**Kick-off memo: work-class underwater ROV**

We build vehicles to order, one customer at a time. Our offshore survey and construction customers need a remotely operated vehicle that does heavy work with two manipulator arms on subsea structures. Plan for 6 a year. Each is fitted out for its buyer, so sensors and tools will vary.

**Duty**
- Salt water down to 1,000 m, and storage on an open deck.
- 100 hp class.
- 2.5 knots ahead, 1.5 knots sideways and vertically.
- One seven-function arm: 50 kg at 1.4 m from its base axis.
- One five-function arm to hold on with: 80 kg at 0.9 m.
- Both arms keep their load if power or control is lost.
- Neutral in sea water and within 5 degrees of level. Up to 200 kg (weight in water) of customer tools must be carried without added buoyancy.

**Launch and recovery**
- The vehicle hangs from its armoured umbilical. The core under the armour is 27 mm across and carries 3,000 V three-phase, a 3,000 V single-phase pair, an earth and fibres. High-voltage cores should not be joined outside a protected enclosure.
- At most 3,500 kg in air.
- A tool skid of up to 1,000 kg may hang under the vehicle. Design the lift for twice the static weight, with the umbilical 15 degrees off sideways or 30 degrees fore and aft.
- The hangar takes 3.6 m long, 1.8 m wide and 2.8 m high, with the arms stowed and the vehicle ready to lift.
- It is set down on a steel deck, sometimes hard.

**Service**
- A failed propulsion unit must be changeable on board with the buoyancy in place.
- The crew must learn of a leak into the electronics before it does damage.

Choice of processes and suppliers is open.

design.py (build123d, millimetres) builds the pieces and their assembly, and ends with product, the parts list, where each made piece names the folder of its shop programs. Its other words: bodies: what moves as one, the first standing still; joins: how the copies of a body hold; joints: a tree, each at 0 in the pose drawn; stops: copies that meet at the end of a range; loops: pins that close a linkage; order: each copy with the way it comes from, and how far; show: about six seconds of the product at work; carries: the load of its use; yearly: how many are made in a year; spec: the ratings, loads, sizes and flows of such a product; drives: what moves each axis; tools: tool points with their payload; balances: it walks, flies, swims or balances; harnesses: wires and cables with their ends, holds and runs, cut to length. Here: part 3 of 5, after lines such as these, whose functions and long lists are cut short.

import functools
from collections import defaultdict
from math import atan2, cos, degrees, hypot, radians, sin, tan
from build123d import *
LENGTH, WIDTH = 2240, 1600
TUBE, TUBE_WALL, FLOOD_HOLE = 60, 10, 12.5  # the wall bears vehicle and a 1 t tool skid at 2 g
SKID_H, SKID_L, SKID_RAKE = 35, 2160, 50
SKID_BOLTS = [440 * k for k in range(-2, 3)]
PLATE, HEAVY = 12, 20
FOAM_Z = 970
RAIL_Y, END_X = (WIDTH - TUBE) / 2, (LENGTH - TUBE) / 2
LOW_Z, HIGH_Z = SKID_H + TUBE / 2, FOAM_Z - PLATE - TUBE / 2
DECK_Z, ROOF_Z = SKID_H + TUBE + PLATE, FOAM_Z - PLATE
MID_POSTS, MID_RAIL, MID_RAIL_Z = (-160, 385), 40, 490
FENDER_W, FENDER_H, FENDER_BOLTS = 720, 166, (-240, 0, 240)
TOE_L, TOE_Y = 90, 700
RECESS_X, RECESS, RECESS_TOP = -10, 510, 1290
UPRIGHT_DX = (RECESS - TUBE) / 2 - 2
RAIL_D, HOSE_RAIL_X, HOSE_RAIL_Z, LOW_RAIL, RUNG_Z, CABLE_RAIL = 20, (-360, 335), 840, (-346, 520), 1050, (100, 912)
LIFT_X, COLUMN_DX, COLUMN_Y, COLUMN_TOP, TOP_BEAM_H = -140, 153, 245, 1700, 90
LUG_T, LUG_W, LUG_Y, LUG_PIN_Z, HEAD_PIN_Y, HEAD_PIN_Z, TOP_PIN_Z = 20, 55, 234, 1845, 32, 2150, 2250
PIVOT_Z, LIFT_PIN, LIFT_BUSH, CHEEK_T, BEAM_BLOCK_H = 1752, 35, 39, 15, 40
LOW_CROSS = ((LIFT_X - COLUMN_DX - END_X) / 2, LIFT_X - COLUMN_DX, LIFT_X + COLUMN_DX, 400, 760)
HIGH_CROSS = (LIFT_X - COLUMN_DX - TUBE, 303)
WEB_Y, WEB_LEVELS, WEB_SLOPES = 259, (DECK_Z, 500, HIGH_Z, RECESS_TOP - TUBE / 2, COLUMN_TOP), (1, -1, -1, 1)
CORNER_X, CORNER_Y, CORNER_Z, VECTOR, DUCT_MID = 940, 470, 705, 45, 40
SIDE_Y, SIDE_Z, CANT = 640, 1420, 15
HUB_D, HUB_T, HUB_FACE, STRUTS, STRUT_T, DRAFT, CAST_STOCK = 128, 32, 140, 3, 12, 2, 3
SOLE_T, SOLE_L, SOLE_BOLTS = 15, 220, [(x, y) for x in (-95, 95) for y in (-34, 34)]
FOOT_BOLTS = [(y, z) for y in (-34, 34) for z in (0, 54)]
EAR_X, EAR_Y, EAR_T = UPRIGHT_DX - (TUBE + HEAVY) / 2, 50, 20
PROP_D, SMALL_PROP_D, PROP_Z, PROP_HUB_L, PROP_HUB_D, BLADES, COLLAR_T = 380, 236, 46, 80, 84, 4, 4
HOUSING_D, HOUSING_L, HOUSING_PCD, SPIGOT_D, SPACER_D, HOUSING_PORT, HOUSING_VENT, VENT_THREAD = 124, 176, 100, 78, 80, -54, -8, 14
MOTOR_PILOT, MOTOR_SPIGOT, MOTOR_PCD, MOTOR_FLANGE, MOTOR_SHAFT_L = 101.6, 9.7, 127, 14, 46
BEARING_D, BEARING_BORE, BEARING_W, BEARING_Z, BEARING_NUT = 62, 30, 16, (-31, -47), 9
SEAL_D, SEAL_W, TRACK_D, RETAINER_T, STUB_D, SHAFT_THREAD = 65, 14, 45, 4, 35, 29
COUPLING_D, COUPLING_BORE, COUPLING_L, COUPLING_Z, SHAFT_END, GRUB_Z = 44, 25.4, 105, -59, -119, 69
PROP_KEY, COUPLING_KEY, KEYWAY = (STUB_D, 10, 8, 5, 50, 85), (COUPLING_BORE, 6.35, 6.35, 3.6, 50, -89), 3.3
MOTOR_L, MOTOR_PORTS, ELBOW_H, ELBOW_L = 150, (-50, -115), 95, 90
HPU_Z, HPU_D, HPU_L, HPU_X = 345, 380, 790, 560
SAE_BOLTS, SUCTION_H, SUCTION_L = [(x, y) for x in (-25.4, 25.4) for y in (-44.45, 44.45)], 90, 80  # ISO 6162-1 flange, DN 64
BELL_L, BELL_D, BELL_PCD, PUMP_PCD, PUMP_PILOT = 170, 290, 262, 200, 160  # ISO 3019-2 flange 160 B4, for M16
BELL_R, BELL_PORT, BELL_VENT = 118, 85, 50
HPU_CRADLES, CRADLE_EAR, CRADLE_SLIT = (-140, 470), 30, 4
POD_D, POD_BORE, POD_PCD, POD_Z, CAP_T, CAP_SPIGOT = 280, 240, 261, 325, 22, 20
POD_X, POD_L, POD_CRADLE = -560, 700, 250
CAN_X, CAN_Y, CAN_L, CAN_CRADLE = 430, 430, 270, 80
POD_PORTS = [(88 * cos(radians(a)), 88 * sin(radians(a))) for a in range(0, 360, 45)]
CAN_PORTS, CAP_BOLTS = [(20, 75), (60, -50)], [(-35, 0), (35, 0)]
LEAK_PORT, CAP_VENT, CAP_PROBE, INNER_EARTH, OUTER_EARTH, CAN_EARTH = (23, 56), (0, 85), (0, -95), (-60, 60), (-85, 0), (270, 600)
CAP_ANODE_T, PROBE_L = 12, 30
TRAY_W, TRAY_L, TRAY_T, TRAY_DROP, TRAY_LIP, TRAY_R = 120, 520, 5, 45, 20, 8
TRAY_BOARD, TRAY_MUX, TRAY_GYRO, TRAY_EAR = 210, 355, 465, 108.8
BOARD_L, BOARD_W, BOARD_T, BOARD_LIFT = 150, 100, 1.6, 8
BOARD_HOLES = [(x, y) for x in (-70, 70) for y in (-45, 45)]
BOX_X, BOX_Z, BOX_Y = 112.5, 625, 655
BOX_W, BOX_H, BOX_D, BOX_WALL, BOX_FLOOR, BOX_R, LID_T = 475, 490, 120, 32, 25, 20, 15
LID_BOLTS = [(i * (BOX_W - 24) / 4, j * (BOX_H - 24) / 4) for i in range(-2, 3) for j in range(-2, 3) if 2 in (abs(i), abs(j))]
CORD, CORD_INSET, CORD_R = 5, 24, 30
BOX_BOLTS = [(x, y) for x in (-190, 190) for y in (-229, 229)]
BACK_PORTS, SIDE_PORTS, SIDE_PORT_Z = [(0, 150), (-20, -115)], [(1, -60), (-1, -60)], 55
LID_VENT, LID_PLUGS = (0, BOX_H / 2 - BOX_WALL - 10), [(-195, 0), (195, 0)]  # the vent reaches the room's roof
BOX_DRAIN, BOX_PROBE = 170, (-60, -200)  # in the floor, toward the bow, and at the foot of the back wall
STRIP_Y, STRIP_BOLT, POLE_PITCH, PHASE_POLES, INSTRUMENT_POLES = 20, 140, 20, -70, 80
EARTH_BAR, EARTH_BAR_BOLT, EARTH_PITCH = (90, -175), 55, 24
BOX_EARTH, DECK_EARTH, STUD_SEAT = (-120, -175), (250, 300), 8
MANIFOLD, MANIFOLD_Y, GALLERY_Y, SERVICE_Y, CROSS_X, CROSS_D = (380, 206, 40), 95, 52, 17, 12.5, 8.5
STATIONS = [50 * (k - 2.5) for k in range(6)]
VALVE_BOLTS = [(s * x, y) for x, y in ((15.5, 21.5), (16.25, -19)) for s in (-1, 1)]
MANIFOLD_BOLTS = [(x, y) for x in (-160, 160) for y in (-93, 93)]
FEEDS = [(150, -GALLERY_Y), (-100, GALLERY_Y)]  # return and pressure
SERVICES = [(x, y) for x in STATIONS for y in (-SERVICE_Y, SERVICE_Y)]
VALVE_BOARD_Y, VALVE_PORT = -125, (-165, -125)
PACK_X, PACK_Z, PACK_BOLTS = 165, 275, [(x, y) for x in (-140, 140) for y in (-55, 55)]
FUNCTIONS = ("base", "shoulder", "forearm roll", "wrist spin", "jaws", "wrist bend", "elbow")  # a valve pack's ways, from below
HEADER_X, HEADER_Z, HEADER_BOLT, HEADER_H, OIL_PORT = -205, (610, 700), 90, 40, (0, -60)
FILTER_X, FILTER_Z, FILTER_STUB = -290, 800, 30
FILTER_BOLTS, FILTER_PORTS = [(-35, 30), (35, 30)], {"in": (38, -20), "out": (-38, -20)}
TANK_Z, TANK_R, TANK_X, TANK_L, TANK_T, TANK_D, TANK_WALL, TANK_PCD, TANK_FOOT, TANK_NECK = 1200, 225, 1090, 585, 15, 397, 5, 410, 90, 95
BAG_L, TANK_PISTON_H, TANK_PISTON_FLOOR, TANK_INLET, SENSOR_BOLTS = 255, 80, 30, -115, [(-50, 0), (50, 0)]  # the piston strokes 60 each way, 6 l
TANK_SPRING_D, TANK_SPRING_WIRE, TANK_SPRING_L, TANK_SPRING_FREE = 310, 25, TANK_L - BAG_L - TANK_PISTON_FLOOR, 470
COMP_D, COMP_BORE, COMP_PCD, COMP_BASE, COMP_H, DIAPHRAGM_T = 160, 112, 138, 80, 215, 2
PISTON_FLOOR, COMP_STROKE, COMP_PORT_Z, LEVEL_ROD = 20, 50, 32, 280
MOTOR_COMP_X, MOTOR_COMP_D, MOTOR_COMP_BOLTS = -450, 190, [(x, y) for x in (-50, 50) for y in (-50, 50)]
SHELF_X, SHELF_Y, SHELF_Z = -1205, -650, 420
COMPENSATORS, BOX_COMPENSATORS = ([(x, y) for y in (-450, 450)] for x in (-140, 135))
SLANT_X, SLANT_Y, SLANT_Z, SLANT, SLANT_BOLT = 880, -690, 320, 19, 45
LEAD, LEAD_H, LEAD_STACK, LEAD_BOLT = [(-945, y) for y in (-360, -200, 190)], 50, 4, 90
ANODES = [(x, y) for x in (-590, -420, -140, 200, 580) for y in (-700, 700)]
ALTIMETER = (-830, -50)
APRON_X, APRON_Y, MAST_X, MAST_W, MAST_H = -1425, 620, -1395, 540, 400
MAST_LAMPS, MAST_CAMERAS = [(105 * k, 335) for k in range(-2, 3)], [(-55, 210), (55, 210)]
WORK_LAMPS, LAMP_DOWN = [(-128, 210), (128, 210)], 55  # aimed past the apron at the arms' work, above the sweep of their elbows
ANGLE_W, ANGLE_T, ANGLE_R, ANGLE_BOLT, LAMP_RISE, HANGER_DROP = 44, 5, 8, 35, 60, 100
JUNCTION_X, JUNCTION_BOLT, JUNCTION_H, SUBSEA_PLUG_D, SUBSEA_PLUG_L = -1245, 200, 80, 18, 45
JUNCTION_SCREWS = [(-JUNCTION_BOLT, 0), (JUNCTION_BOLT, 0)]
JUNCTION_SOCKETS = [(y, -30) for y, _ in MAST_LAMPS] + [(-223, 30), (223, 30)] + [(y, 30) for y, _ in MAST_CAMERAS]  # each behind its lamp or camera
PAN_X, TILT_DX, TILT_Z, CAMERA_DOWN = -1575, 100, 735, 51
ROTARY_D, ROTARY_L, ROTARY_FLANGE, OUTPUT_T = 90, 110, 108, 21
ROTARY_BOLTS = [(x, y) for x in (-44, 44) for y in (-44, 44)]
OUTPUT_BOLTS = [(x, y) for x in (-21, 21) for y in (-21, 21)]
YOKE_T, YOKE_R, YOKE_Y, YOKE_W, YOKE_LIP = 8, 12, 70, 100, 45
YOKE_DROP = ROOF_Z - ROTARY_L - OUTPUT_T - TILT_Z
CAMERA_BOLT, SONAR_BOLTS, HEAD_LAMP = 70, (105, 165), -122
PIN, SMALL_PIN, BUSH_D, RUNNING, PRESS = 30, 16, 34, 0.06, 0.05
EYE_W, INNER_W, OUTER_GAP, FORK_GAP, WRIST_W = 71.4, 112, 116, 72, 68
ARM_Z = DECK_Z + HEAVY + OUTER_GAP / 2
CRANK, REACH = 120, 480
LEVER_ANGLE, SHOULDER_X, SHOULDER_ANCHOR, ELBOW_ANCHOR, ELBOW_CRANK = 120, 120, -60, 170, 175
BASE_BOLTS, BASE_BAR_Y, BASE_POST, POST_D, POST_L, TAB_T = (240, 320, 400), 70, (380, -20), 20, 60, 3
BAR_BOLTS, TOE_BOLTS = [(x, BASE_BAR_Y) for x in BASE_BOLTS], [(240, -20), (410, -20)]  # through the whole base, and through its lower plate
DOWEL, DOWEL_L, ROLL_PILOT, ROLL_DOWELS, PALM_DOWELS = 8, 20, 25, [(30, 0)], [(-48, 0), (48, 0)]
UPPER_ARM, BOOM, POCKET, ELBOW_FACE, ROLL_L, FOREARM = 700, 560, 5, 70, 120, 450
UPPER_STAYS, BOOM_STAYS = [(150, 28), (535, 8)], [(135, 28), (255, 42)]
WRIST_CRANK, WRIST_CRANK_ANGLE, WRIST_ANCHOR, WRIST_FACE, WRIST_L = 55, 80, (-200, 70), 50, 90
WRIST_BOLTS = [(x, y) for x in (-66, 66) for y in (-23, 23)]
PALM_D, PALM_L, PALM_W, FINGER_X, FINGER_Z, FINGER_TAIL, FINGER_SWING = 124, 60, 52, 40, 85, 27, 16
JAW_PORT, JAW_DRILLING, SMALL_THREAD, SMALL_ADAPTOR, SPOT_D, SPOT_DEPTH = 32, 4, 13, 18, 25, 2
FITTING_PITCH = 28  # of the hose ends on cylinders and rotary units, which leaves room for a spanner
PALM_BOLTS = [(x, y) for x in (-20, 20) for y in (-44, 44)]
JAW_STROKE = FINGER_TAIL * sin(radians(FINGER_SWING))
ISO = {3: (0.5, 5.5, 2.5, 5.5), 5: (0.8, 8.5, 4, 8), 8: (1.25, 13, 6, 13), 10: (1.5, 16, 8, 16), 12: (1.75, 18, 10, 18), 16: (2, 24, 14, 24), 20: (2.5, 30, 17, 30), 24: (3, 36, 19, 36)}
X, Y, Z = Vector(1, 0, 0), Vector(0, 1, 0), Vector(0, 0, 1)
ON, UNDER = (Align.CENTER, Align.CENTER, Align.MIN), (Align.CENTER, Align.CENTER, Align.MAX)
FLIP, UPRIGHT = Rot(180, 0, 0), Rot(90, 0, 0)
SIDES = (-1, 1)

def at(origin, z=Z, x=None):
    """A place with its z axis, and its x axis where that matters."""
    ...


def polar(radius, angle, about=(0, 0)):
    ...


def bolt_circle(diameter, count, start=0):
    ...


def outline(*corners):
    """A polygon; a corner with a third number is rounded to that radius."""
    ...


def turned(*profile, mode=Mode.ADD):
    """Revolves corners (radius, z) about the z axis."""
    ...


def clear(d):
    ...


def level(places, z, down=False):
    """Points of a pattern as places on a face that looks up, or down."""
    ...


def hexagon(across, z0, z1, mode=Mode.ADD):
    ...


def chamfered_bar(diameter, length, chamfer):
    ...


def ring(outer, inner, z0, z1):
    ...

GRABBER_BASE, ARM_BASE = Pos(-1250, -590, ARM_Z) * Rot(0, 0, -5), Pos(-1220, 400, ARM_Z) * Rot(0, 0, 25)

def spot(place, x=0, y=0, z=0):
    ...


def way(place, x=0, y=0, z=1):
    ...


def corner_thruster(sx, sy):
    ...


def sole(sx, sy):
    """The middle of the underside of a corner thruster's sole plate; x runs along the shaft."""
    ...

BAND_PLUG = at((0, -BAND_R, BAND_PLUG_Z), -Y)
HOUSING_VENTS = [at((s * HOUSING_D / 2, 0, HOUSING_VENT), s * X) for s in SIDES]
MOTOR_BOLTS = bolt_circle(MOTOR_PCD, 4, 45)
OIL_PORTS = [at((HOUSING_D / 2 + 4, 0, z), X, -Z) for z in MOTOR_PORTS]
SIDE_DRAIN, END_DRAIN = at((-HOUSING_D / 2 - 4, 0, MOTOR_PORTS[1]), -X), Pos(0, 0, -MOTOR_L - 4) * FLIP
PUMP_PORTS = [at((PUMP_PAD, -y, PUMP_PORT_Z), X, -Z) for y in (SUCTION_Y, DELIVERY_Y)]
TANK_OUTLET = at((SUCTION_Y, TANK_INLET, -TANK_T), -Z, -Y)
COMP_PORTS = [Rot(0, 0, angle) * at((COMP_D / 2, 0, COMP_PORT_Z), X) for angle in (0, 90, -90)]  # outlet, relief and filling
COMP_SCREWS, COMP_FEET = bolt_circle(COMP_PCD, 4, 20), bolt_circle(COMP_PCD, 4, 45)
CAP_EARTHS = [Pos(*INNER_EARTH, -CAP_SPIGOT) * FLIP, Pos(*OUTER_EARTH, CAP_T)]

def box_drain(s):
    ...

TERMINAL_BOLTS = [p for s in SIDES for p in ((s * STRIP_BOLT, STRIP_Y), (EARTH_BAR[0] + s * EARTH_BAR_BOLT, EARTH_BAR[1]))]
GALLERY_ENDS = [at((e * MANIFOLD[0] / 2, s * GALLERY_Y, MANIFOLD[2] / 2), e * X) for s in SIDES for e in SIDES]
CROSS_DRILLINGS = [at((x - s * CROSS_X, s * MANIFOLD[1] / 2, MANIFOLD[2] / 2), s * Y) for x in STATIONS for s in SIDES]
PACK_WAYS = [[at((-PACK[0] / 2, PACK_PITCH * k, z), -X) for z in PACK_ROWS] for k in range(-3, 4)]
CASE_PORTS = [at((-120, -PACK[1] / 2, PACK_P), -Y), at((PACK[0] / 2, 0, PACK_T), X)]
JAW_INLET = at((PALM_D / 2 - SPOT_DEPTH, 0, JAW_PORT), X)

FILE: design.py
def make_hose_tab():
    """Tops a post; the bundle is tied under it, through its slot."""
    with BuildPart() as tab:
        with BuildSketch():
            add(outline((-16, -14, 10), (16, -14, 10), (22, 40, 6), (-22, 40, 6)))
            with Locations((0, 14.5)):
                SlotOverall(22, 5, mode=Mode.SUBTRACT)
        extrude(amount=TAB_T)
        Hole(clear(12) / 2)
    return tab.part


def make_eye_spacer():
    return ring(38, PIN + 0.3, 0, (OUTER_GAP - FORK_GAP) / 2)


def flanged_bush(bore, outside, length, flange):
    r, seat, rim = bore / 2, (outside + PRESS) / 2, outside / 2 + 4
    with BuildPart() as bush:
        turned((r, flange - length), (seat, flange - length), (seat, 0), (rim, 0), (rim, flange), (r, flange))
    return bush.part


# Cylinders: bore, outside, rod, start and end of the bore, end of the barrel, closed length, piston, rod eye's bore and width
ARM_RAM = (50, 64, 28, 45, 305, 330, 372, 46, PIN, EYE_W)
WRIST_RAM = (32, 42, 16, 24, 128, 140, 167, 20, SMALL_PIN, 24.5)


def ram_barrel(bore, outside, rod, floor, roof, end, *_):
    """Its eye lies on the z axis, and it points along +x."""
    with BuildPart() as barrel:
        section = outline((10, 0), (10, 15), (floor - 6, outside / 2), (end - 3, outside / 2), (end, outside / 2 - 3), (end, rod / 2 + 0.03),
                          (roof, rod / 2 + 0.03), (roof, bore / 2), (floor, bore / 2), (floor, 0))
        revolve(section, Axis.X)
        Cylinder(22, EYE_W)
        half = FITTING_PITCH + 10  # valve block
        extrude(Pos(floor + 45, outside / 2) * outline((-half, -4), (half, -4), (half, 10), (half - 16, 16), (16 - half, 16), (-half, 10)), 15, both=True)
        Hole(PIN / 2)
    return barrel.part


def ram_rod(bore, outside, rod, floor, roof, end, closed, piston, eye, width):
    back = floor - closed
    with BuildPart() as part:
        revolve(outline((0, 0), (0, rod / 2), (back + piston, rod / 2), (back + piston, bore / 2 - 0.03), (back, bore / 2 - 0.03), (back, 0)), Axis.X)
        Cylinder(eye / 2 + 7.5, width)
        Hole(eye / 2)
    return part.part


# ---------------------------------------------------------------- standard parts

def cap_screw(d, length):
    with BuildPart() as screw:
        turned((0, -length), (d / 2, -length), (d / 2, 0), (ISO[d][1] / 2, 0), (ISO[d][1] / 2, d), (0, d))
        hexagon(ISO[d][2], 0.45 * d, d, Mode.SUBTRACT)
    return screw.part


def countersunk_screw(d, length):
    with BuildPart() as screw:
        turned((0, -length), (d / 2, -length), (d / 2, -0.62 * d), (1.12 * d, 0), (0, 0))
        hexagon(0.62 * d, -0.44 * d, 0, Mode.SUBTRACT)
    return screw.part


def hex_bolt(d, length):
    with BuildPart() as bolt:
        Cylinder(d / 2, length, align=UNDER)
        hexagon(ISO[d][3], 0, 0.625 * d)
    return bolt.part


def nut(d, height):
    with BuildPart() as part:
        hexagon(ISO[d][3], 0, height)
        Hole(d / 2)
    return part.part


def stud(d, length, socket=0):
    with BuildPart() as rod:
        Cylinder(d / 2, length, align=UNDER)
        if socket:
            hexagon(socket, -0.75 * socket, 0, Mode.SUBTRACT)
    return rod.part


def make_dowel():
    with BuildPart() as dowel:
        turned(*chamfered_bar(DOWEL, DOWEL_L, 0.5))
    return dowel.part


def o_ring(bore, cord):
    with BuildPart() as seal:
        Torus((bore + cord) / 2, cord / 2)
    return seal.part


# ---------------------------------------------------------------- putting it together

PLACES, BODIES = defaultdict(list), defaultdict(list, frame=[])
ORDER, JOINS, JOINTS, STOPS, LOOPS, DRIVES, TOOLS = [], [], [], [], [], [], []
BENCHES = [ORDER]


def numbers(vector):
    return [round(v, 5) for v in vector]


def fit(piece, *places, come=None, travel=120, body="frame", via=()):
    """Places copies of a piece and adds their step to the order.

    They come down their own z axis, unless told otherwise; via lists further moves on the way out of the frame.
    """
    names, steps = [], defaultdict(list)
    for place in places:
        PLACES[piece].append(place)
        names.append(f"{piece}-{len(PLACES[piece])}")
        steps[tuple(numbers(way(place) if come is None else come))].append(names[-1])
    BODIES[body] += names
    for side, put in steps.items():
        route = {"path": [numbers(move) for move in (Vector(side) * travel, *via)]} if via else {"from": list(side), "travel": travel}
        BENCHES[-1].append({"put": put, **route})
    return names[0] if len(names) == 1 else names


def with_last(piece, place, body):
    """The moving part of a bought unit goes in with its fixed part."""
    name = fit(piece, place, body=body)
    BENCHES[-1].pop()
    BENCHES[-1][-1]["put"].append(name)
    return name


def start_group():
    BENCHES.append([])


def put_group(name, *path):
    """Ends a sub-assembly and fits it; the path leads from its place outward."""
    steps = BENCHES.pop()
    BENCHES[-1] += [{"group": name, "steps": steps}, {"put": ["@" + name], "path": [numbers(move) for move in path]}]


def join(kind, copies, *others):
    JOINS.extend([copy, other, kind] for copy in ([copies] if isinstance(copies, str) else copies) for other in others)
    return copies


def screws(size, place, pattern, z, down=False, **words):
    return fit(size, *[place * p for p in level(pattern, z, down)], travel=int(size.split("x")[-1]) + 5, **words)


def joint(name, on, moves, place, limits=None, kind="hinge", **words):
    JOINTS.append({"name": name, "type": kind, "on": on, "moves": moves, "at": numbers(place.position), "axis": numbers(way(place)), **words})
    if limits:
        JOINTS[-1]["range"] = list(limits)


# Each cylinder's two overcentre valves hold its load, and give way at the joint's peak. Their settings in bar, piston side and rod side:
#   base 64 and 93, shoulder 98 and 142, elbow 66 and 96, wrist bend 102 and 136; the valve packs' port reliefs are set alike, and to 101 for opening the jaws.
# The two settings don't add: the overcentre valves are vented, and at rest the pack opens a cylinder's hoses to the return.
# A cylinder's torques are those about mid-stroke; at the ends of its range the lever, and so the torque, is about half.
# The packs' check valves hold the forearm roll, the wrist spins and the jaws.
def drive(name, by, rated, peak, speed, brake=True):
    """No joint has a friction brake: these valves, or a camera drive's worm, hold it."""
    DRIVES.append({"joint": name, "by": list(by), "rated": rated, "peak": peak, "speed": speed, "brake": brake})


def pin(piece, centre, grip, body):
    """A pivot pin along the z axis of centre, with its nut."""
    name = fit(piece, centre * Pos(0, 0, grip / 2), travel=grip + 50, body=body)
    fit("Lock nut M12" if piece in ("Finger pin", "Wrist crank pin") else "Pin nut M24, thread lock", centre * Pos(0, 0, -grip / 2) * FLIP, travel=25, body=body)
    return name


def across(x, y, z):
    return Pos(x, y, z) * Rot(0, 0, 90)


def standing(x, y, low, high):
    return at((x, y, (low + high) / 2), Y, Z)


def build_frame():
    """MIG welds: fillets, and butts at the mitres, whose edges the welder bevels; the bevels are left out."""
    weld = functools.partial(join, "weld")

    def perimeter(rail, stern, z):
        sides = fit(rail, Pos(0, -RAIL_Y, z), Pos(0, RAIL_Y, z) * Rot(0, 0, 180))
        return sides, [weld(fit("End rail", Pos(-END_X, 0, z) * Rot(0, 0, -90)), *sides), weld(fit(stern, across(END_X, 0, z)), *sides)]

    low, low_ends = perimeter("Lower rail", "End rail", LOW_Z)
    weld(fit("Bow toe", *[Pos(-(LENGTH + TOE_L) / 2, s * TOE_Y, LOW_Z) for s in SIDES], come=-X), low_ends[0])
    floor = weld(fit("Cross member", *[across(x, 0, LOW_Z) for x in LOW_CROSS]), *low)
    for k, (piece, fore) in enumerate((("Bow keel", low_ends[0]), ("Bow keel", floor[0]), ("Column keel", floor[1]))):
        weld(fit(piece, *[Pos(((-END_X, *LOW_CROSS)[k] + LOW_CROSS[k]) / 2, s * COLUMN_Y, LOW_Z) for s in SIDES]), fore, floor[k])
    deck = weld(fit("Deck", Pos(0, 0, DECK_Z - PLATE)), *floor, *low_ends)
    weld(fit("Motor cradle", *MOTOR_SADDLES, come=Z), deck)
    weld(fit("Housing cradle", *HOUSING_SADDLES, come=Z), deck)
    posts = [weld(fit("Post", *[standing(x, s * RAIL_Y, LOW_Z, HIGH_Z) for x in (-END_X, *MID_POSTS, END_X)], come=Z), rail) for s, rail in zip(SIDES, low)]
    for s, row in zip(SIDES, posts):
        weld(fit("Fore mid rail", Pos((MID_POSTS[0] - END_X) / 2, s * RAIL_Y, MID_RAIL_Z), come=s * Y), *row[:2])
        weld(fit("Aft mid rail", Pos((MID_POSTS[1] + END_X) / 2, s * RAIL_Y, MID_RAIL_Z), come=s * Y), *row[2:])
    weld(fit("Compensator shelf", Pos(SHELF_X, SHELF_Y, SHELF_Z - PLATE), come=-X), posts[0][0])
    columns = [weld(fit("Column tube", *[standing(LIFT_X + e * COLUMN_DX, s * COLUMN_Y, DECK_Z, COLUMN_TOP) for e in SIDES], come=Z), deck) for s in SIDES]
    for e, pair in zip(SIDES, zip(*columns)):
        weld(fit("Tower brace", at((LIFT_X + e * COLUMN_DX - PLATE / 2, 0, 0), X), come=e * X), *pair)
    panels = weld(fit("Side panel", Pos(0, PLATE - BOX_Y, 0) * UPRIGHT, Pos(0, BOX_Y, 0) * UPRIGHT, come=Z), deck)
    weld(fit("Hose rail", *[Pos(x, 0, z) for x, z in TIE_RAILS]), *panels)
    weld(fit("Column rung", at((LIFT_X + COLUMN_DX, 0, RUNG_Z), X, Z)), columns[0][1], columns[1][1])
    high, high_ends = perimeter("Upper rail", "Stern rail", HIGH_Z)
    for rail, row in zip(high, posts):
        weld(rail, *row)
    roof = weld(fit("Cross member", *[across(x, 0, HIGH_Z) for x in HIGH_CROSS], travel=900), *high, *panels)
    weld(roof[0], columns[0][0], columns[1][0])
    weld(fit("Cable rail", at(((HIGH_CROSS[0] - END_X) / 2, *CABLE_RAIL), X), come=Z), roof[0], high_ends[0])
    for e in SIDES:
        x = RECESS_X + e * UPRIGHT_DX
        uprights = [weld(fit("Recess upright", standing(x, s * RAIL_Y, ROOF_Z, RECESS_TOP), come=Z), rail) for s, rail in zip(SIDES, high)]
        beam = weld(fit("Cross member", across(x, 0, RECESS_TOP - TUBE / 2), travel=600), *uprights)
        if e < 0:
            weld(beam, columns[0][0], columns[1][0])
            for s, pair in zip(SIDES, columns):
                weld(fit("Tower web", Pos(LIFT_X, s * WEB_Y + PLATE / 2) * UPRIGHT, come=s * Y, via=[X * 70, Z * 1600]), *pair, deck, beam)
        else:
            for s, pair in zip(SIDES, columns):
                weld(fit("Tower tie", Pos((LIFT_X + COLUMN_DX + x) / 2, s * COLUMN_Y, RECESS_TOP - TUBE / 2)), pair[1], beam)
        weld(fit("Thruster hanger", *[at((RECESS_X + e * EAR_X - s * HEAVY / 2, s * SIDE_Y, SIDE_Z), s * X, s * Y) for s in SIDES], come=Z), beam)
    apron = weld(fit("Fore foam deck", Pos(0, 0, ROOF_Z), travel=900), *high, high_ends[0], roof[0])
    aft = weld(fit("Aft foam deck", Pos(0, 0, ROOF_Z), travel=900), *high, high_ends[1], roof[1])
    for sx, plate in zip(SIDES, (apron, aft)):
        weld(fit("Thruster pad", *[sole(sx, sy) * Pos(0, 0, SOLE_T) for sy in SIDES], come=-Z), plate)
    weld(fit("Lamp mast", MAST, come=Z), apron)
    for s, pair in zip(SIDES, columns):
        blocks = [weld(fit("Beam block", Pos(LIFT_X + e * COLUMN_DX, s * LUG_Y, COLUMN_TOP)), column) for e, column in zip(SIDES, pair)]
        for piece, side, posts_under in (("Top beam", s, pair), ("Bail rest", -s, ())):
            weld(fit(piece, Pos(LIFT_X, s * LUG_Y + (side * (TUBE + CHEEK_T) + CHEEK_T) / 2, PIVOT_Z) * UPRIGHT, come=Z), *blocks, *posts_under)


MOTOR_SADDLES = [at((x - HEAVY / 2, 0, HPU_Z), X) for x in HPU_CRADLES]
HOUSING_SADDLES = [Pos(x, y + e * dy + HEAVY / 2, POD_Z) * UPRIGHT for x, y, dy in ((POD_X, 0, POD_CRADLE), (CAN_X, -CAN_Y, CAN_CRADLE), (CAN_X, CAN_Y, CAN_CRADLE)) for e in SIDES]
TIE_RAILS = [*[(x, HOSE_RAIL_Z) for x in HOSE_RAIL_X], LOW_RAIL]
MAST = at((MAST_X, 0, FOAM_Z), X)


STUDS, NIPPLES, PROBES = {}, {}, {}


def nipple(name, place):
    NIPPLES[name] = fit("Hose nipple", place, travel=20), place * Pos(0, 0, 15)


def water_probe(name, place):
    PROBES[name] = fit("Water probe", place, travel=30), place * Pos(0, 0, PROBE_L)


def earth_stud(name, place):
    """Its thread, like the anodes', is masked when the piece is coated; the ring terminal's washer under the nut is left out."""
    STUDS[name] = fit("Earth stud", place, travel=20), place
    fit("Lock nut M8", place * Pos(0, 0, STUD_SEAT + 3.2) * Rot(0, 0, 30), travel=30)


def fit_out_frame():
    fit("Skid", *[Pos(0, s * RAIL_Y, 0) for s in SIDES], come=-Z)
    for s in SIDES:
        bolts = [(x, s * RAIL_Y) for x in SKID_BOLTS]
        screws("Countersunk screw M8x110", Pos(), bolts, 0, down=True)
        fit("Lock nut M8", *level(bolts, SKID_H + TUBE), travel=30)
    stern = at((LENGTH / 2, 0, HIGH_Z), X)
    fit("Stern fender", stern)
    screws("Countersunk screw M8x90", stern, [(y, 0) for y in FENDER_BOLTS], PLATE)
    fit("Lock nut M8", *[stern * p for p in level([(y, 0) for y in FENDER_BOLTS], -TUBE, down=True)], travel=30, via=[Z * -150])
    fit("Anode", *level(ANODES, DECK_Z - PLATE, down=True))
    screws("Cap screw M8x25", Pos(), ANODES, DECK_Z - PLATE - 13, down=True)
    for k in range(LEAD_STACK):
        fit("Trim weight", *level(LEAD, DECK_Z + k * LEAD_H), travel=60)
    screws("Cap screw M10x200", Pos(), [(x + s * LEAD_BOLT, y) for x, y in LEAD for s in SIDES], DECK_Z + LEAD_STACK * LEAD_H - PLATE, via=[Z * 30])
    earth_stud("deck", Pos(*DECK_EARTH, DECK_Z))
    for s, name in zip(SIDES, ("transformer", "supply")):
        earth_stud(name + " deck", Pos(CAN_EARTH[0], s * CAN_EARTH[1], DECK_Z))
    fit("Altimeter", Pos(*ALTIMETER, DECK_Z), travel=40)
    screws("Cap screw M8x25", Pos(*ALTIMETER), [(0, s * 48) for s in SIDES], DECK_Z + 12)


def mount_board(piece, place):
    fit("Board spacer", *[place * p for p in level(BOARD_HOLES, 0)], travel=20)
    fit(piece, place * Pos(0, 0, BOARD_LIFT))
    screws("Cap screw M3x16", place, BOARD_HOLES, BOARD_LIFT + BOARD_T)


POD_CAP = at((POD_X, POD_L / 2, POD_Z), Y, -X)
CAN_CAPS = [at((CAN_X, s * (CAN_Y + CAN_L / 2), POD_Z), s * Y, X) for s in SIDES]
TRAY = POD_CAP * at((0, -TRAY_DROP, -CAP_SPIGOT), Y, -Z)

def build_housings():
    def cap(piece, place, ports=()):
        name = fit(piece, place)
        if piece != "Power cap":
            fit("Cap anode", place * Pos(0, 0, CAP_T), travel=30)
            screws("Cap screw M8x25", place, [(0, 0)], CAP_T + CAP_ANODE_T)
        fit("Cap O-ring", place * Pos(0, 0, -10.5) * FLIP, travel=30)
        if ports:
            fit("Bulkhead connector", *[place * p for p in level(ports, CAP_T)], travel=30)
        return name

    for k, (name, tube, length, place) in enumerate((("control", "Control housing", POD_L, POD_CAP), ("transformer", "Power housing", CAN_L, CAN_CAPS[0]),
                                                     ("supply", "Power housing", CAN_L, CAN_CAPS[1]))):
        far = at(spot(place, z=-length), -way(place), way(place).cross(Z))
        start_group()
        shell = fit(tube, place * Pos(0, 0, -length / 2))
        start_group()
        if name == "control":
            cap("Control cap", place, [*POD_PORTS[:2], *POD_PORTS[3:-1], LEAK_PORT])
            fit("Fibre penetrator", place * Pos(*POD_PORTS[2], CAP_T), travel=30)
            fit("Depth sensor", place * Pos(*POD_PORTS[-1], CAP_T), travel=30)
            fit("Electronics tray", TRAY, come=-Y)
            screws("Cap screw M8x20", place, CAP_BOLTS, -CAP_SPIGOT - TRAY_T, down=True)
            mount_board("Control board", TRAY * Pos(TRAY_BOARD, 0, TRAY_T))
            for unit, x in (("Fibre multiplexer", TRAY_MUX), ("Gyro", TRAY_GYRO)):
                fit(unit, TRAY * Pos(x, 0, TRAY_T))
                screws("Cap screw M5x14", TRAY, [(x, s * 35) for s in SIDES], 0, down=True)
        else:
            cap("Power cap", place, CAN_PORTS[name == "transformer":])
            if name == "transformer":
                fit("Power penetrator", place * Pos(*CAN_PORTS[0], CAP_T), travel=30)
            for side, seat in zip(("inside", "outside"), CAP_EARTHS):
                earth_stud(f"{name} {side}", place * seat)
            fit("Transformer" if name == "transformer" else "Power supply", place * Pos(0, 0, -CAP_SPIGOT) * FLIP)
            fit("Cap screw M8x30", *[place * p for p in level(CAP_BOLTS, -CAP_SPIGOT - 15, down=True)], travel=240)
        put_group(name + " chassis", way(place) * length)
        start_group()
        cap("Blank cap", far)
        fit("Housing vent", far * Pos(*CAP_VENT, CAP_T), travel=30)
        water_probe(name, far * Pos(*CAP_PROBE, CAP_T))
        put_group(name + " blank cap", way(far) * 50)
        for end in (place, far):
            screws("Cap screw M8x40", end, bolt_circle(POD_PCD, 6), CAP_T)
        put_group(name + " housing", Z * 270, X * (1000 if k else -1000))
        strap(shell, "Housing cradle cap", HOUSING_SADDLES[2 * k:2 * k + 2], POD_D)


def strap(held, piece, saddles, diameter, ways_out=([200], [200]), reach=(300, 300)):
    for saddle, (lift, *onward), travel in zip(saddles, ways_out, reach):
        join("clamp", fit(piece, saddle, come=Z, travel=lift, via=onward), held)
        fit("Cap screw M10x45", *[saddle * at((s * (diameter / 2 + CRADLE_EAR), CRADLE_SLIT / 2 + HEAVY, HEAVY / 2), Y) for s in SIDES], travel=travel)


HPU = at((HPU_X, 0, HPU_Z), X, Z)


def suction_elbow(place, screw="Cap screw M12x35"):
    fit("Suction elbow", place, travel=30)
    screws(screw, place, SAE_BOLTS, 20)


def build_power_unit():
    pump = HPU * Pos(0, 0, BELL_L)
    start_group()
    motor, shaft = fit("Electric motor", HPU), with_last("Electric motor shaft", HPU, "pump drive")
    coupling = join("press", fit("Pump coupling", HPU, body="pump drive"), shaft)
    fit("Bell O-ring", HPU * Pos(0, 0, 1.2), travel=200)
    fit("Bell housing", HPU, travel=200)
    screws("Cap screw M12x40", HPU, bolt_circle(BELL_PCD, 6), 20)
    nipple("bell housing", HPU * at((BELL_R, 0, BELL_PORT), X))
    fit("Small plug", HPU * at((BELL_R, 0, BELL_VENT), X), travel=20)
    fit("Bell O-ring", pump * Pos(0, 0, -1.2), travel=20)
    fit("Pump", pump)
    join("press", coupling, with_last("Pump shaft", pump * FLIP, "pump drive"))
    for piece, z in (("Washer M16", 20), ("Cap screw M16x50", 23)):
        fit(piece, *[pump * p for p in level(bolt_circle(PUMP_PCD, 4, 45), z)], travel=300)
    for piece in ("Delivery adaptor", "Delivery elbow"):
        fit(piece, pump * PUMP_PORTS[1], travel=20)
    suction_elbow(pump * PUMP_PORTS[0])
    put_group("power unit", Z * 5, X * 1500)
    strap(motor, "Motor cradle cap", MOTOR_SADDLES, HPU_D, ([960, X * 82, Y * 600], [200]), (1500, 300))  # the fore cap comes in through the tower's top window
    joint("pump drive", "frame", "pump drive", HPU)
    drive("pump drive", (motor, shaft), 400, 800, 10680, brake=False)


THRUSTERS = {}


def build_thruster(name, duct, duct_place, place, screw, motor, elbow_turn, rating, path, foot=None):
    """place: the face of the bearing housing."""
    rear, axis = place * Pos(0, 0, -HOUSING_L), way(place)
    keyed = lambda d, width, height, depth, length, z: [place * at((s * (d / 2 - depth), 0, z), s * X, Z) for s in SIDES]
    start_group()
    shaft = fit("Propeller shaft", place, body=name)
    cups = []
    for z in BEARING_Z:  # back to back: their load centres lie 55 apart, and the nut closes their preload gap
        cups.append(fit("Bearing outer ring", place * Pos(0, 0, z), come=-axis, travel=120))
        join("press", with_last("Bearing inner ring", place * Pos(0, 0, z), name), shaft)
    fit("Bearing nut", place * Pos(0, 0, BEARING_Z[1]) * FLIP, body=name)
    fit("Coupling key", *keyed(*COUPLING_KEY), body=name, travel=20)
    sleeve = place * Pos(0, 0, COUPLING_Z - COUPLING_L)
    fit("Shaft coupling", sleeve, come=-axis, body=name)
    fit("Set screw M5x8", sleeve * at((0, 0.01 - COUPLING_BORE / 2 - 8, GRUB_Z), -Y), body=name, travel=15)
    housing = join("press", fit("Bearing housing", place, travel=330), *cups)
    fit("Bearing spacer", rear * Pos(0, 0, MOTOR_SPIGOT), come=-axis)
    start_group()
    by = fit(motor, rear), with_last(motor + " shaft", rear, name)
    fit("Motor O-ring", rear * Pos(0, 0, 1), travel=60)
    put_group(name + " motor", axis * -80)
    for piece, z in (("Washer M12", MOTOR_FLANGE), ("Cap screw M12x40", MOTOR_FLANGE + 2.5)):
        fit(piece, *[rear * p for p in level(MOTOR_BOLTS, -z, down=True)], travel=180)
    join("press", fit("Shaft seal", place, travel=150), housing)
    fit("Small plug", *[place * vent for vent in HOUSING_VENTS], travel=20)
    fit(duct, duct_place, travel=200)
    fit("Seal retainer", place * Pos(0, 0, HUB_T), travel=200)
    screws("Cap screw M8x50", place, bolt_circle(HOUSING_PCD, 4, 45), HUB_T + RETAINER_T)
    fit("Propeller collar", place * Pos(0, 0, PROP_Z - COLLAR_T), body=name, travel=200)
    fit("Propeller key", *keyed(*PROP_KEY), body=name, travel=20, via=[axis * 200])
    fit(screw, place * Pos(0, 0, PROP_Z), body=name, travel=200)
    fit("Propeller washer", place * Pos(0, 0, PROP_Z + PROP_HUB_L), body=name)
    fit("Lock nut M20", place * Pos(0, 0, PROP_Z + PROP_HUB_L + 4), body=name)
    if foot:
        fit("Thruster sole", foot)
        screws("Countersunk screw M12x35", foot, [(z - DUCT_MID, y) for y, z in FOOT_BOLTS], SOLE_T)
    else:
        fit("Small plug", duct_place * BAND_PLUG, travel=20)
    elbows = [rear * p * Rot(0, 0, elbow_turn) for p in OIL_PORTS]
    fit("Port adaptor", *elbows, travel=20)
    drain, outlet, length = (rear * SIDE_DRAIN, "Drain valve", 115) if duct == "Corner duct" else (rear * END_DRAIN, "Hose adaptor", 30)
    THRUSTERS[name] = {"oil": list(zip(fit("Port elbow", *elbows, travel=20), [p * at((ELBOW_L, 0, ELBOW_H), X) for p in elbows])),
                       "drain": (fit(outlet, drain, travel=20), drain * Pos(0, 0, length)), "compensation": (housing, place * at((0, HOUSING_D / 2, HOUSING_PORT), Y))}
    put_group(name + " thruster", *path)
    joint(name, "frame", name, place)
    drive(name, by, *rating, brake=False)


def side_thruster(s):
    return at((RECESS_X, s * SIDE_Y, SIDE_Z), (0, -s * sin(radians(CANT)), cos(radians(CANT))), -s * X)


def build_thrusters():
    for sx, end in zip(SIDES, ("bow", "stern")):
        for sy, side in zip(SIDES, ("port", "starboard")):
            place = corner_thruster(sx, sy)
            build_thruster(f"{side} {end} propeller", "Corner duct", place, place * Pos(0, 0, -HUB_T / 2), "Right propeller" if sx * sy > 0 else "Left propeller",
                           "Corner thruster motor", -sx * sy * -VECTOR, (135, 170, 6000), (Z * -30, Y * (-sy * 200), Z * -140, X * (sx * 800)), sole(sx, sy))
            for pair, out in ((SOLE_BOLTS[:2], Y * sy), (SOLE_BOLTS[2:], X * sx)):
                screws("Hex bolt M12x35", sole(sx, sy), pair, 0, down=True, via=[Z * -35, out * 450])


def build_side_thrusters():
    for s, side in zip(SIDES, ("port", "starboard")):
        place = side_thruster(s)
        build_thruster(f"{side} vertical propeller", "Side duct", place, place * Rot(0, 0, 90), "Small right propeller" if s > 0 else "Small left propeller",
                       "Side thruster motor", 90 * s, (58, 70, 12000), (way(place) * 500,))
        screws("Cap screw M12x40", place, [(e * EAR_X, t * EAR_Y) for e in SIDES for t in SIDES], EAR_T)


def on_panel(s, x, z):
    return at((x, s * BOX_Y, z), s * Y, -s * X)


TERMINATION, VALVE_BOX = on_panel(-1, BOX_X, BOX_Z), on_panel(1, BOX_X, BOX_Z)
BOX_NAMES, SIDE_NAMES = ("termination box", "thruster pack"), dict(zip(SIDES, ("port", "starboard")))
PACKS = {s: on_panel(s, PACK_X, PACK_Z) * Rot(0, 0, 90 + 90 * s) for s in SIDES}
TERMINATION_PORTS = [TERMINATION * p for p in level(BACK_PORTS, 0, down=True) + [at((s * BOX_W / 2, y, SIDE_PORT_Z), s * X) for s, y in SIDE_PORTS]]
HOSE_PORTS = [VALVE_BOX * Pos(0, MANIFOLD_Y) * p for p in level(SERVICES + FEEDS, 0, down=True)]
HEADERS = {s: [at((HEADER_X, s * (BOX_Y - PLATE), z), -s * Y, X) for z in HEADER_Z] for s in SIDES}


def build_boxes():
    for s, box, name in zip(SIDES, (TERMINATION, VALVE_BOX), BOX_NAMES):
        start_group()
        if s < 0:
            fit("Termination box", box)
            fit("Main penetrator", *TERMINATION_PORTS[:2], travel=30)
            fit("Terminal strip", box * Pos(0, STRIP_Y, BOX_FLOOR))
            fit("Earth bar", box * Pos(*EARTH_BAR, BOX_FLOOR))
            screws("Cap screw M5x20", box, TERMINAL_BOLTS, BOX_FLOOR + 10)
            earth_stud("box", box * Pos(*BOX_EARTH, BOX_FLOOR))
            water_probe("termination", box * Pos(*BOX_PROBE) * FLIP)
        else:
            block = box * Pos(0, MANIFOLD_Y, BOX_FLOOR)
            fit("Valve box", box)
            fit("Bulkhead connector", box * Pos(*VALVE_PORT) * FLIP, travel=30)
            fit("Manifold seal", block * Pos(0, 0, -0.3 * CORD))
            start_group()
            fit("Thruster manifold", block)
            fit("Gallery plug", *[block * p for p in GALLERY_ENDS], travel=30)
            fit("Small plug", *[block * p for p in CROSS_DRILLINGS], travel=30)
            fit("Servo valve", *[block * Pos(x, 0, MANIFOLD[2]) for x in STATIONS])
            fit("Cap screw M5x20", *[block * Pos(x + u, v, MANIFOLD[2] + 12) for x in STATIONS for u, v in VALVE_BOLTS], travel=70)
            put_group("manifold", way(box) * 120)
            screws("Cap screw M8x50", block, MANIFOLD_BOLTS, MANIFOLD[2])
            fit("Hose adaptor", *HOSE_PORTS[:-2], travel=30)
            fit("Main adaptor", *HOSE_PORTS[-2:], travel=30)
            mount_board("Valve board", box * Pos(0, VALVE_BOARD_Y, BOX_FLOOR))
        nipple(name, box * Pos(*OIL_PORT) * FLIP)
        fit("Bleed plug", box * box_drain(s), travel=30)
        put_group(name, Y * (s * 300))
        for e, rise in ((s, 1400), (-s, 30)):
            screws("Cap screw M10x30", box, [(x, y) for x, y in BOX_BOLTS if e * x > 0], -PLATE, down=True, via=[Y * (-100 * s), Z * rise])
        if s < 0:
            for piece, place in zip(("Power penetrator", "Fibre penetrator"), TERMINATION_PORTS[2:]):
                fit(piece, place, travel=30, via=[Z * -60])
        fit("Lid seal", box * Pos(0, 0, BOX_D - 0.3 * CORD))
        fit("Box lid", box * Pos(0, 0, BOX_D))
        screws("Cap screw M8x30", box, LID_BOLTS, BOX_D + LID_T)
        fit("Bleed plug", box * Pos(*LID_VENT, BOX_D + LID_T), travel=30)
        fit("Small plug", *[box * p for p in level(LID_PLUGS, BOX_D + LID_T)], travel=30)
        for header in HEADERS[s]:
            fit("Header block", header, travel=30)
            screws("Cap screw M8x30", header, [(e * HEADER_BOLT, 0) for e in SIDES], HEADER_H - 21, via=[Y * (-30 * s)])
        start_group()
        fit("Valve pack", PACKS[s])
        nipple(SIDE_NAMES[s] + " pack", PACKS[s] * CASE_PORTS[s > 0])
        fit("Small plug", PACKS[s] * CASE_PORTS[s < 0], travel=20)
        for function, ports in zip(FUNCTIONS, PACK_WAYS[::-s]):
            places = [PACKS[s] * p for p in ports]
            if s < 0 and function in ("forearm roll", "elbow"):  # the grabber lacks these
                fit("Blanking plug", *places, travel=20)
            else:
                for line, copy, place in zip("AB", fit("Small adaptor", *places, travel=20), places):
                    NIPPLES[s, f"{function} {line}"] = copy, place * Pos(0, 0, SMALL_ADAPTOR)
        put_group(SIDE_NAMES[s] + " valve pack", Y * (s * 200))
        screws("Cap screw M10x30", on_panel(s, PACK_X, PACK_Z), PACK_BOLTS, -PLATE, down=True)
        fit("Oil filter", on_panel(s, FILTER_X, FILTER_Z), travel=200)
        screws("Cap screw M10x30", on_panel(s, FILTER_X, FILTER_Z), FILTER_BOLTS, -PLATE, down=True, via=[X * 160, Z * 30])


COMPENSATOR_SEATS = [Pos(SHELF_X, SHELF_Y, SHELF_Z)] + [Pos(x, y, DECK_Z) * Rot(0, 0, -90 if y > 0 else 90) for x, y in COMPENSATORS]


def build_compensators():
    """Oil is pumped in at a compensator's coupling until it runs clear from the vents of its rooms, and on until the level rod is half out.

    A side box's is filled to three quarters: 2 l, an eighth of the box's oil, for cold, depth and trapped air.
    """
    for k, (place, room) in enumerate(zip(COMPENSATOR_SEATS, ("bow box", "port header", "starboard header")), 1):
        path = [Z * 5, X * -300] if k == 1 else [Z * 320, X * -place.position.X, Z * 1500]
        top = place * Pos(0, 0, COMP_BASE)
        start_group()
        fit("Compensator base", place)
        nipple(room + " compensator", place * COMP_PORTS[0])
        for piece, outlet in zip(("Relief valve", "Fill coupling"), COMP_PORTS[1:]):
            fit(piece, place * outlet, travel=20)
        fit("Diaphragm", top * Pos(0, 0, -DIAPHRAGM_T), travel=40)
        start_group()
        fit("Compensator piston", top)
        fit("Level rod", top * Pos(0, 0, LEVEL_ROD + 1), travel=30)
        fit("Compensator spring", top * Pos(0, 0, PISTON_FLOOR), travel=LEVEL_ROD)
        fit("Compensator body", top, travel=LEVEL_ROD + 10)
        fit("Lock nut M8", top * Pos(0, 0, COMP_H + COMP_STROKE), travel=30)
        put_group(f"spring cage {k}", Z * 50)
        screws("Countersunk screw M8x110", place, COMP_SCREWS, 0, down=True)
        put_group(f"compensator {k}", *path)
        screws("Cap screw M8x25", place, COMP_FEET, -PLATE, down=True)
    for x, y in BOX_COMPENSATORS:
        fit("Box compensator", Pos(x, y, DECK_Z), travel=380, via=[X * -x, Z * 1500])
        screws("Cap screw M8x25", Pos(x, y, DECK_Z), MOTOR_COMP_BOLTS, -PLATE, down=True)
    fit("Motor compensator", Pos(MOTOR_COMP_X, 0, FOAM_Z), travel=900)
    screws("Cap screw M8x25", Pos(MOTOR_COMP_X, 0), MOTOR_COMP_BOLTS, ROOF_Z, down=True, via=[Z * -100, X * -900])


TANK = at((TANK_X - TANK_T / 2 - TANK_L, 0, TANK_Z), X)
WATER_FILTER = at((SLANT_X, SLANT_Y + 67, SLANT_Z), (cos(radians(SLANT)), 0, sin(radians(SLANT))), -Y)


def build_oil_system():
    rear = TANK * Pos(0, 0, TANK_L)
    start_group()
    fit("Reservoir front plate", TANK * Pos(0, 0, -TANK_T))
    fit("Bladder", TANK)
    with_last("Bladder port", TANK * TANK_OUTLET, "frame")
    suction_elbow(TANK * TANK_OUTLET, "Cap screw M12x50")
    fit("Reservoir shell", TANK, travel=TANK_L + 20)
    fit("Reservoir piston", TANK * Pos(0, 0, BAG_L), travel=TANK_L)
    fit("Reservoir spring", rear * Pos(0, 0, -TANK_SPRING_L), travel=TANK_L)
    fit("Reservoir rod", *[rear * p for p in level(bolt_circle(TANK_PCD, 6), TANK_T + 20)], travel=30)
    start_group()
    fit("Reservoir rear plate", rear)
    fit("Level sensor", rear * Pos(0, 0, TANK_T))
    fit("Spring guide", rear * FLIP, travel=340)
    screws("Cap screw M8x40", rear, SENSOR_BOLTS, -PLATE, down=True)
    put_group("reservoir end", X * 340)  # with the bellows empty, the spring is all but free
    fit("Lock nut M12", *[rear * p for p in level(bolt_circle(TANK_PCD, 6), TANK_T)], travel=30)
    put_group("reservoir", Z * 600)
    screws("Cap screw M8x90", Pos(TANK_X, 0), [(0, s * TANK_FOOT) for s in SIDES], ROOF_Z - TUBE, down=True, via=[Z * -100, X * 300])
    screws("Cap screw M8x30", Pos(TANK_X - TANK_L - TANK_T, 0), [(0, s * TANK_FOOT) for s in SIDES], ROOF_Z, down=True, via=[Z * -60])

    bracket = Pos(SLANT_X, SLANT_Y, SLANT_Z) * UPRIGHT
    fit("Filter bracket", bracket, come=Z, travel=20, via=[Y * -150])
    screws("Cap screw M10x30", Pos(SLANT_X, SLANT_Y - HEAVY / 2), [(s * 22, 0) for s in SIDES], DECK_Z - PLATE, down=True)
    fit("Water filter", WATER_FILTER, come=X, travel=600)
    screws("Cap screw M10x45", bracket, [polar(s * SLANT_BOLT, SLANT) for s in SIDES], HEAVY)


PAN = Pos(PAN_X, 0, ROOF_Z) * FLIP
TILT = Pos(PAN_X - TILT_DX, YOKE_Y, TILT_Z) * UPRIGHT
CAMERA_PLATE = TILT * Pos(0, 0, ROTARY_L + OUTPUT_T) * Rot(0, 0, CAMERA_DOWN)
CAMERA, SONAR = CAMERA_PLATE * at((0, 0, YOKE_T + 74), -X, -Z), CAMERA_PLATE * at((0, 0, YOKE_T + 74), Y, -Z)


def rotary(name, piece, place, bolts, on, moves, limits, rating, turn=0, screw="Cap screw M8x25"):
    by = fit(piece, place, body=on, travel=30), with_last(piece + " output", place * Rot(0, 0, turn), moves)
    screws(screw, place, bolts, 12, body=on)
    joint(name, on, moves, place, limits)
    drive(name, by, *rating)
    return by[1]


def dowels(output, face, places, body):
    join("press", fit("Dowel", *[face * p for p in level(places, -DOWEL_L / 2)], body=body, travel=20), output)


def aimed_lamp(place, under, body="frame"):
    """It shines along the place's -x."""
    fit("Lamp bracket", place, body=body, travel=30)
    screws("Cap screw M10x30", place, [(0, 0)], ANGLE_T, body=body)
    fit("Lock nut M10", place * Pos(0, 0, -under) * FLIP, body=body, travel=25)
    seat = place * at((-ANGLE_BOLT, 0, LAMP_RISE), -X)
    fit("Lamp", seat, body=body, travel=40)
    fit("Thin nut M20", seat * Pos(0, 0, -ANGLE_T) * FLIP, body=body, travel=30)


def build_cameras():
    junction = across(JUNCTION_X, 0, FOAM_Z)
    fit("Bow junction box", junction)
    screws("Cap screw M8x25", junction, JUNCTION_SCREWS, -PLATE, down=True)
    fit("Subsea plug", *[junction * p for p in level(JUNCTION_SOCKETS, JUNCTION_H)], travel=30)
    for piece, places in (("Lamp", MAST_LAMPS), ("Pilot camera", MAST_CAMERAS)):
        fit(piece, *[MAST * p for p in level(places, 0, down=True)], travel=40)
    fit("Thin nut M20", *[MAST * p for p in level(MAST_LAMPS + MAST_CAMERAS, PLATE)], travel=30)
    for s, (y, z) in zip(SIDES, WORK_LAMPS):
        hanger = at((MAST_X, y, FOAM_Z + z), -X, -s * Y)
        fit("Lamp hanger", hanger, travel=30)
        screws("Cap screw M10x30", hanger, [(0, 0)], ANGLE_T)
        fit("Lock nut M10", hanger * Pos(0, 0, -PLATE) * FLIP, travel=25)
        aimed_lamp(at(spot(hanger, -ANGLE_BOLT, 0, HANGER_DROP), s * Y, (cos(radians(LAMP_DOWN)), 0, sin(radians(LAMP_DOWN)))), ANGLE_T)
    yoke = Pos(PAN_X, 0, TILT_Z + YOKE_DROP)
    rotary("camera pan", "Camera actuator", PAN, ROTARY_BOLTS, "frame", "camera yoke", (-150, 150), (30, 45, 20))
    fit("Camera yoke", yoke, come=-Z, body="camera yoke")
    screws("Cap screw M8x25", yoke, OUTPUT_BOLTS, -YOKE_T, down=True, body="camera yoke")
    # These are the actuators' ranges; looking steeply up, or aft, the controller keeps the sonar off the foam deck
    rotary("camera tilt", "Camera actuator", TILT, ROTARY_BOLTS, "camera yoke", "camera head", (-90 - CAMERA_DOWN, 90 - CAMERA_DOWN), (30, 45, 20), CAMERA_DOWN, "Cap screw M8x35")
    fit("Lock nut M8", *[TILT * p for p in level(ROTARY_BOLTS, -YOKE_T, down=True)], body="camera yoke", travel=25)
    fit("Tilt plate", CAMERA_PLATE, body="camera head")
    screws("Countersunk screw M8x25", CAMERA_PLATE, OUTPUT_BOLTS, YOKE_T, body="camera head")
    aimed_lamp(CAMERA_PLATE * Pos(0, HEAD_LAMP, YOKE_T), YOKE_T, "camera head")
    fit("Main camera", CAMERA, come=-Y, body="camera head")
    fit("Sonar", SONAR, come=-Y, body="camera head")
    screws("Cap screw M8x20", CAMERA_PLATE, [(s * CAMERA_BOLT, 0) for s in SIDES] + [(0, y) for y in SONAR_BOLTS], 0, down=True, body="camera head")


def both_faces(centre, width):
    return centre * Pos(0, 0, width / 2), centre * FLIP * Pos(0, 0, width / 2)


def bushes(centre, width, body, seats, piece="Pivot bush"):
    for place, seat in zip(both_faces(centre, width), seats):
        join("press", fit(piece, place, body=body, travel=25), seat)


def spacers(centre, body, come):
    for face in both_faces(centre, FORK_GAP):
        fit("Eye spacer", face, come=come, body=body)


RAMS = {}


def ram(name, piece, anchor, end, on, moves, come, rating, side=1):
    """A cylinder from a pin of one link to a pin of the next; side says where its valve block lies."""
    line = (end.position - anchor.position).normalized()
    RAMS[name] = at(anchor.position, way(anchor) * side, line)
    barrel, rod = name + " barrel", name + " rod"
    by = fit(piece, RAMS[name], come=come, body=barrel, travel=150), with_last(piece + " rod", at(end.position, way(anchor), line), rod)
    joint(barrel, on, barrel, anchor)
    joint(rod, barrel, rod, at(anchor.position, line), kind="slide")
    LOOPS.append({"between": [rod, moves], "at": numbers(end.position), "axis": numbers(way(end))})
    drive(name, by, *rating)


LINKS, HOSE_TABS = {}, defaultdict(list)


def hose_post(arm, place, screw, body):
    foot = place * Pos(0, 0, OUTER_GAP / 2 + HEAVY)
    top = foot * Pos(0, 0, POST_L - TAB_T)
    fit("Hose post", foot, body=body, travel=30)
    HOSE_TABS[arm].append((fit("Hose tab", top, body=body, travel=30), top))
    screws(screw, foot, [(0, 0)], POST_L, body=body)


def build_shoulder(arm, base, heading, slew, elevation, plate, stays):
    """Base, turret and upper arm; gives the upper arm's place."""
    turret, upper = arm + " turret", arm + " upper arm"
    plan = Pos(base.position) * Rot(0, 0, heading)
    side = LINKS[turret] = plan * UPRIGHT
    place = LINKS[upper] = side * Pos(SHOULDER_X, 0) * Rot(0, 0, elevation)
    anchor, lever = base * Pos(REACH, 0), plan * Pos(*polar(CRANK, LEVER_ANGLE))

    start_group()  # the base is one weldment, whose pin holes are reamed in line
    bar = fit("Arm base bar", base * Pos(0, BASE_BAR_Y))
    for s, z in ((-1, -OUTER_GAP / 2 - HEAVY), (1, OUTER_GAP / 2)):
        join("weld", fit("Arm base plate", base * Pos(0, 0, z), come=Z * s, travel=30), bar)
    put_group(arm + " base", Z * 5, way(base, -1, 0, 0) * 600)
    backing = base * Pos(0, 0, DECK_Z - PLATE - HEAVY - ARM_Z)
    fit("Arm backing plate", backing, come=-Z)
    screws("Hex bolt M16x210", backing, BAR_BOLTS, 0, down=True)
    screws("Hex bolt M16x75", base, TOE_BOLTS, -OUTER_GAP / 2, via=[way(base, -1, 0, 0) * 600])
    fit("Lock nut M16", *[base * p for p in level(BAR_BOLTS, OUTER_GAP / 2 + HEAVY)], *[backing * p for p in level(TOE_BOLTS, 0, down=True)], travel=30)
    start_group()
    levers = fit("Turret lever", plan * Pos(0, 0, INNER_W / 2 - HEAVY), plan * Pos(0, 0, -INNER_W / 2), body=turret)
    cheeks = [join("weld", fit("Turret cheek", side * Pos(0, 0, z), come=way(side) * s, body=turret), *levers) for s, z in ((1, INNER_W / 2 - HEAVY), (-1, -INNER_W / 2))]
    bushes(plan, INNER_W, turret, levers)
    bushes(place, INNER_W, turret, cheeks)
    joint(arm + " base", "frame", turret, plan, slew)
    ram(arm + " base", "Arm cylinder", anchor, lever, "frame", turret, way(base, 0, -1, 0), (1000, 1500, 30), side=-1)
    pin("Crank pin", lever * FLIP, INNER_W, turret)
    put_group(turret, way(base, -1, 0, 0) * 600)
    spacers(anchor, "frame", way(base, 0, -1, 0))
    hose_post(arm, base * Pos(*BASE_POST), "Cap screw M12x80", "frame")
    for centre in (plan if arm == "arm" else plan * FLIP, anchor * FLIP):
        pin("Long pin", centre, OUTER_GAP + 2 * HEAVY, "frame")

    anchor, end = side * Pos(*polar(CRANK, SHOULDER_ANCHOR, (SHOULDER_X, 0))), place * Pos(REACH, 0)
    start_group()
    fit("Arm stay", *[place * Pos(*p) for p in stays], body=upper)
    for s, z in ((1, OUTER_GAP / 2), (-1, -OUTER_GAP / 2 - HEAVY)):
        fit(plate, place * Pos(0, 0, z), come=way(place) * s, body=upper)
    screws("Cap screw M12x40", place, stays, -OUTER_GAP / 2 - HEAVY, down=True, body=upper)
    for stay, lean in zip(stays, (-25, 0)):
        hose_post(arm, place * Pos(*stay) * Rot(0, 0, lean), "Cap screw M12x100", upper)
    put_group(upper, way(place, 1, 0, 0) * 20 + Z * 20, way(place, 1, 0, 0) * 30, Z * 75)
    outward = FLIP if way(place).X > 0 else Pos()
    pin("Long pin", place * outward, OUTER_GAP + 2 * HEAVY, upper)
    # The cylinder's range; slewed beside the frame or the other arm, the controller stops it sooner
    joint(arm + " shoulder", turret, upper, place, (-35 - elevation, 85 - elevation))
    ram(arm + " shoulder", "Arm cylinder", anchor, end, turret, upper, way(place, 0, -1, 0), (2000, 2300, 30), side=-1)
    spacers(end, upper, way(place, 0, -1, 0))
    pin("Crank pin", anchor * outward, INNER_W, turret)
    pin("Long pin", end * outward, OUTER_GAP + 2 * HEAVY, upper)
    return place


def build_hand(arm, on, wrist, bend, wide, payload):
    """Wrist bend, wrist spin and jaws; wide: the wrist sits between an upper arm's plates."""
    knuckle_body, hand, piston = arm + " wrist", arm + " hand", arm + " jaw piston"
    place = LINKS[knuckle_body] = wrist * Rot(0, 0, bend)
    anchor, crank, up = wrist * Pos(*WRIST_ANCHOR), place * Pos(*polar(WRIST_CRANK, WRIST_CRANK_ANGLE)), way(wrist, 0, 1, 0)
    motor = place * at((WRIST_FACE, 0, 0), X, Y)
    palm = LINKS[hand] = motor * Pos(0, 0, WRIST_L + OUTPUT_T)

    start_group()
    fork = fit("Wrist knuckle", place, body=knuckle_body)
    bushes(place, WRIST_W, knuckle_body, (fork, fork))
    joint(arm + " wrist bend", on, knuckle_body, place, (-45 - bend, 45 - bend))
    output = rotary(arm + " wrist spin", "Wrist motor", motor, WRIST_BOLTS, knuckle_body, hand, None, (170, 200, 180))
    dowels(output, palm, PALM_DOWELS, hand)
    fit("Palm O-ring", palm * Pos(0, 0, 1), body=hand, travel=20)
    start_group()
    ram_piston = fit("Jaw piston", palm, body=piston)
    fit("Piston O-ring", palm * Pos(0, 0, 18) * FLIP, body=piston, travel=30)
    fit("Rod O-ring", palm * Pos(0, 0, 48), body=piston, travel=70)
    housing = fit("Palm", palm, body=hand)
    NIPPLES[hand] = fit("Small adaptor", palm * JAW_INLET, body=hand, travel=20), palm * JAW_INLET * Pos(0, 0, SMALL_ADAPTOR)
    joint(arm + " jaws", hand, piston, palm, (-round(JAW_STROKE, 2), round(JAW_STROKE, 2)), "slide")
    drive(arm + " jaws", (housing, ram_piston), 23000, 25000, 7.5)
    for k, turn in enumerate((0, 180), 1):
        finger, pivot = f"{arm} finger {k}", palm * Rot(0, 0, turn) * Pos(FINGER_X, 0, FINGER_Z) * UPRIGHT
        slipper, tail = f"{arm} slipper {k}", pivot * Pos(-FINGER_TAIL, 0)
        start_group()
        fit("Finger", pivot * Rot(0, 0, -FINGER_SWING) * Pos(0, 0, -HEAVY / 2), body=finger)
        fit("Jaw slipper", tail * Pos(0, 0, -HEAVY / 2), come=-way(pivot), body=slipper, travel=30)
        put_group(finger, way(pivot, 1, 0, 0) * 120)
        pin("Finger pin", pivot, PALM_W, hand)
        joint(finger, hand, finger, pivot)
        joint(slipper, piston, slipper, tail * at((0, 0, 0), X), kind="slide")
        LOOPS.append({"between": [slipper, finger], "at": numbers(tail.position), "axis": numbers(way(tail))})
    put_group(hand, way(palm) * 40)
    screws("Cap screw M10x75", palm, PALM_BOLTS, PALM_L, body=hand)
    ram(arm + " wrist bend", "Wrist cylinder", anchor, crank, on, knuckle_body, way(wrist, -1, 0, 0), (350, 450, 45))
    pin("Wrist crank pin", crank * FLIP, WRIST_W, knuckle_body)
    put_group(knuckle_body, way(wrist, 1, 0, 0) * 10, up * 150)
    TOOLS.append({"on": housing, "at": numbers(spot(palm, z=FINGER_Z + 85)), "payload_kg": payload})
    for centre in (wrist, anchor):
        if wide:
            spacers(centre, on, up if centre is anchor else -up)
        pin("Long pin" if wide else "Fork pin", centre * FLIP, OUTER_GAP + 2 * HEAVY if wide else FORK_GAP + 2 * PLATE, on)


def build_grabber():
    """Stowed across the bow."""
    boom = build_shoulder("grabber", GRABBER_BASE, 90, (0, 120), 0, "Boom plate", BOOM_STAYS)
    build_hand("grabber", "grabber upper arm", boom * Pos(BOOM, 0), 45, True, 80)
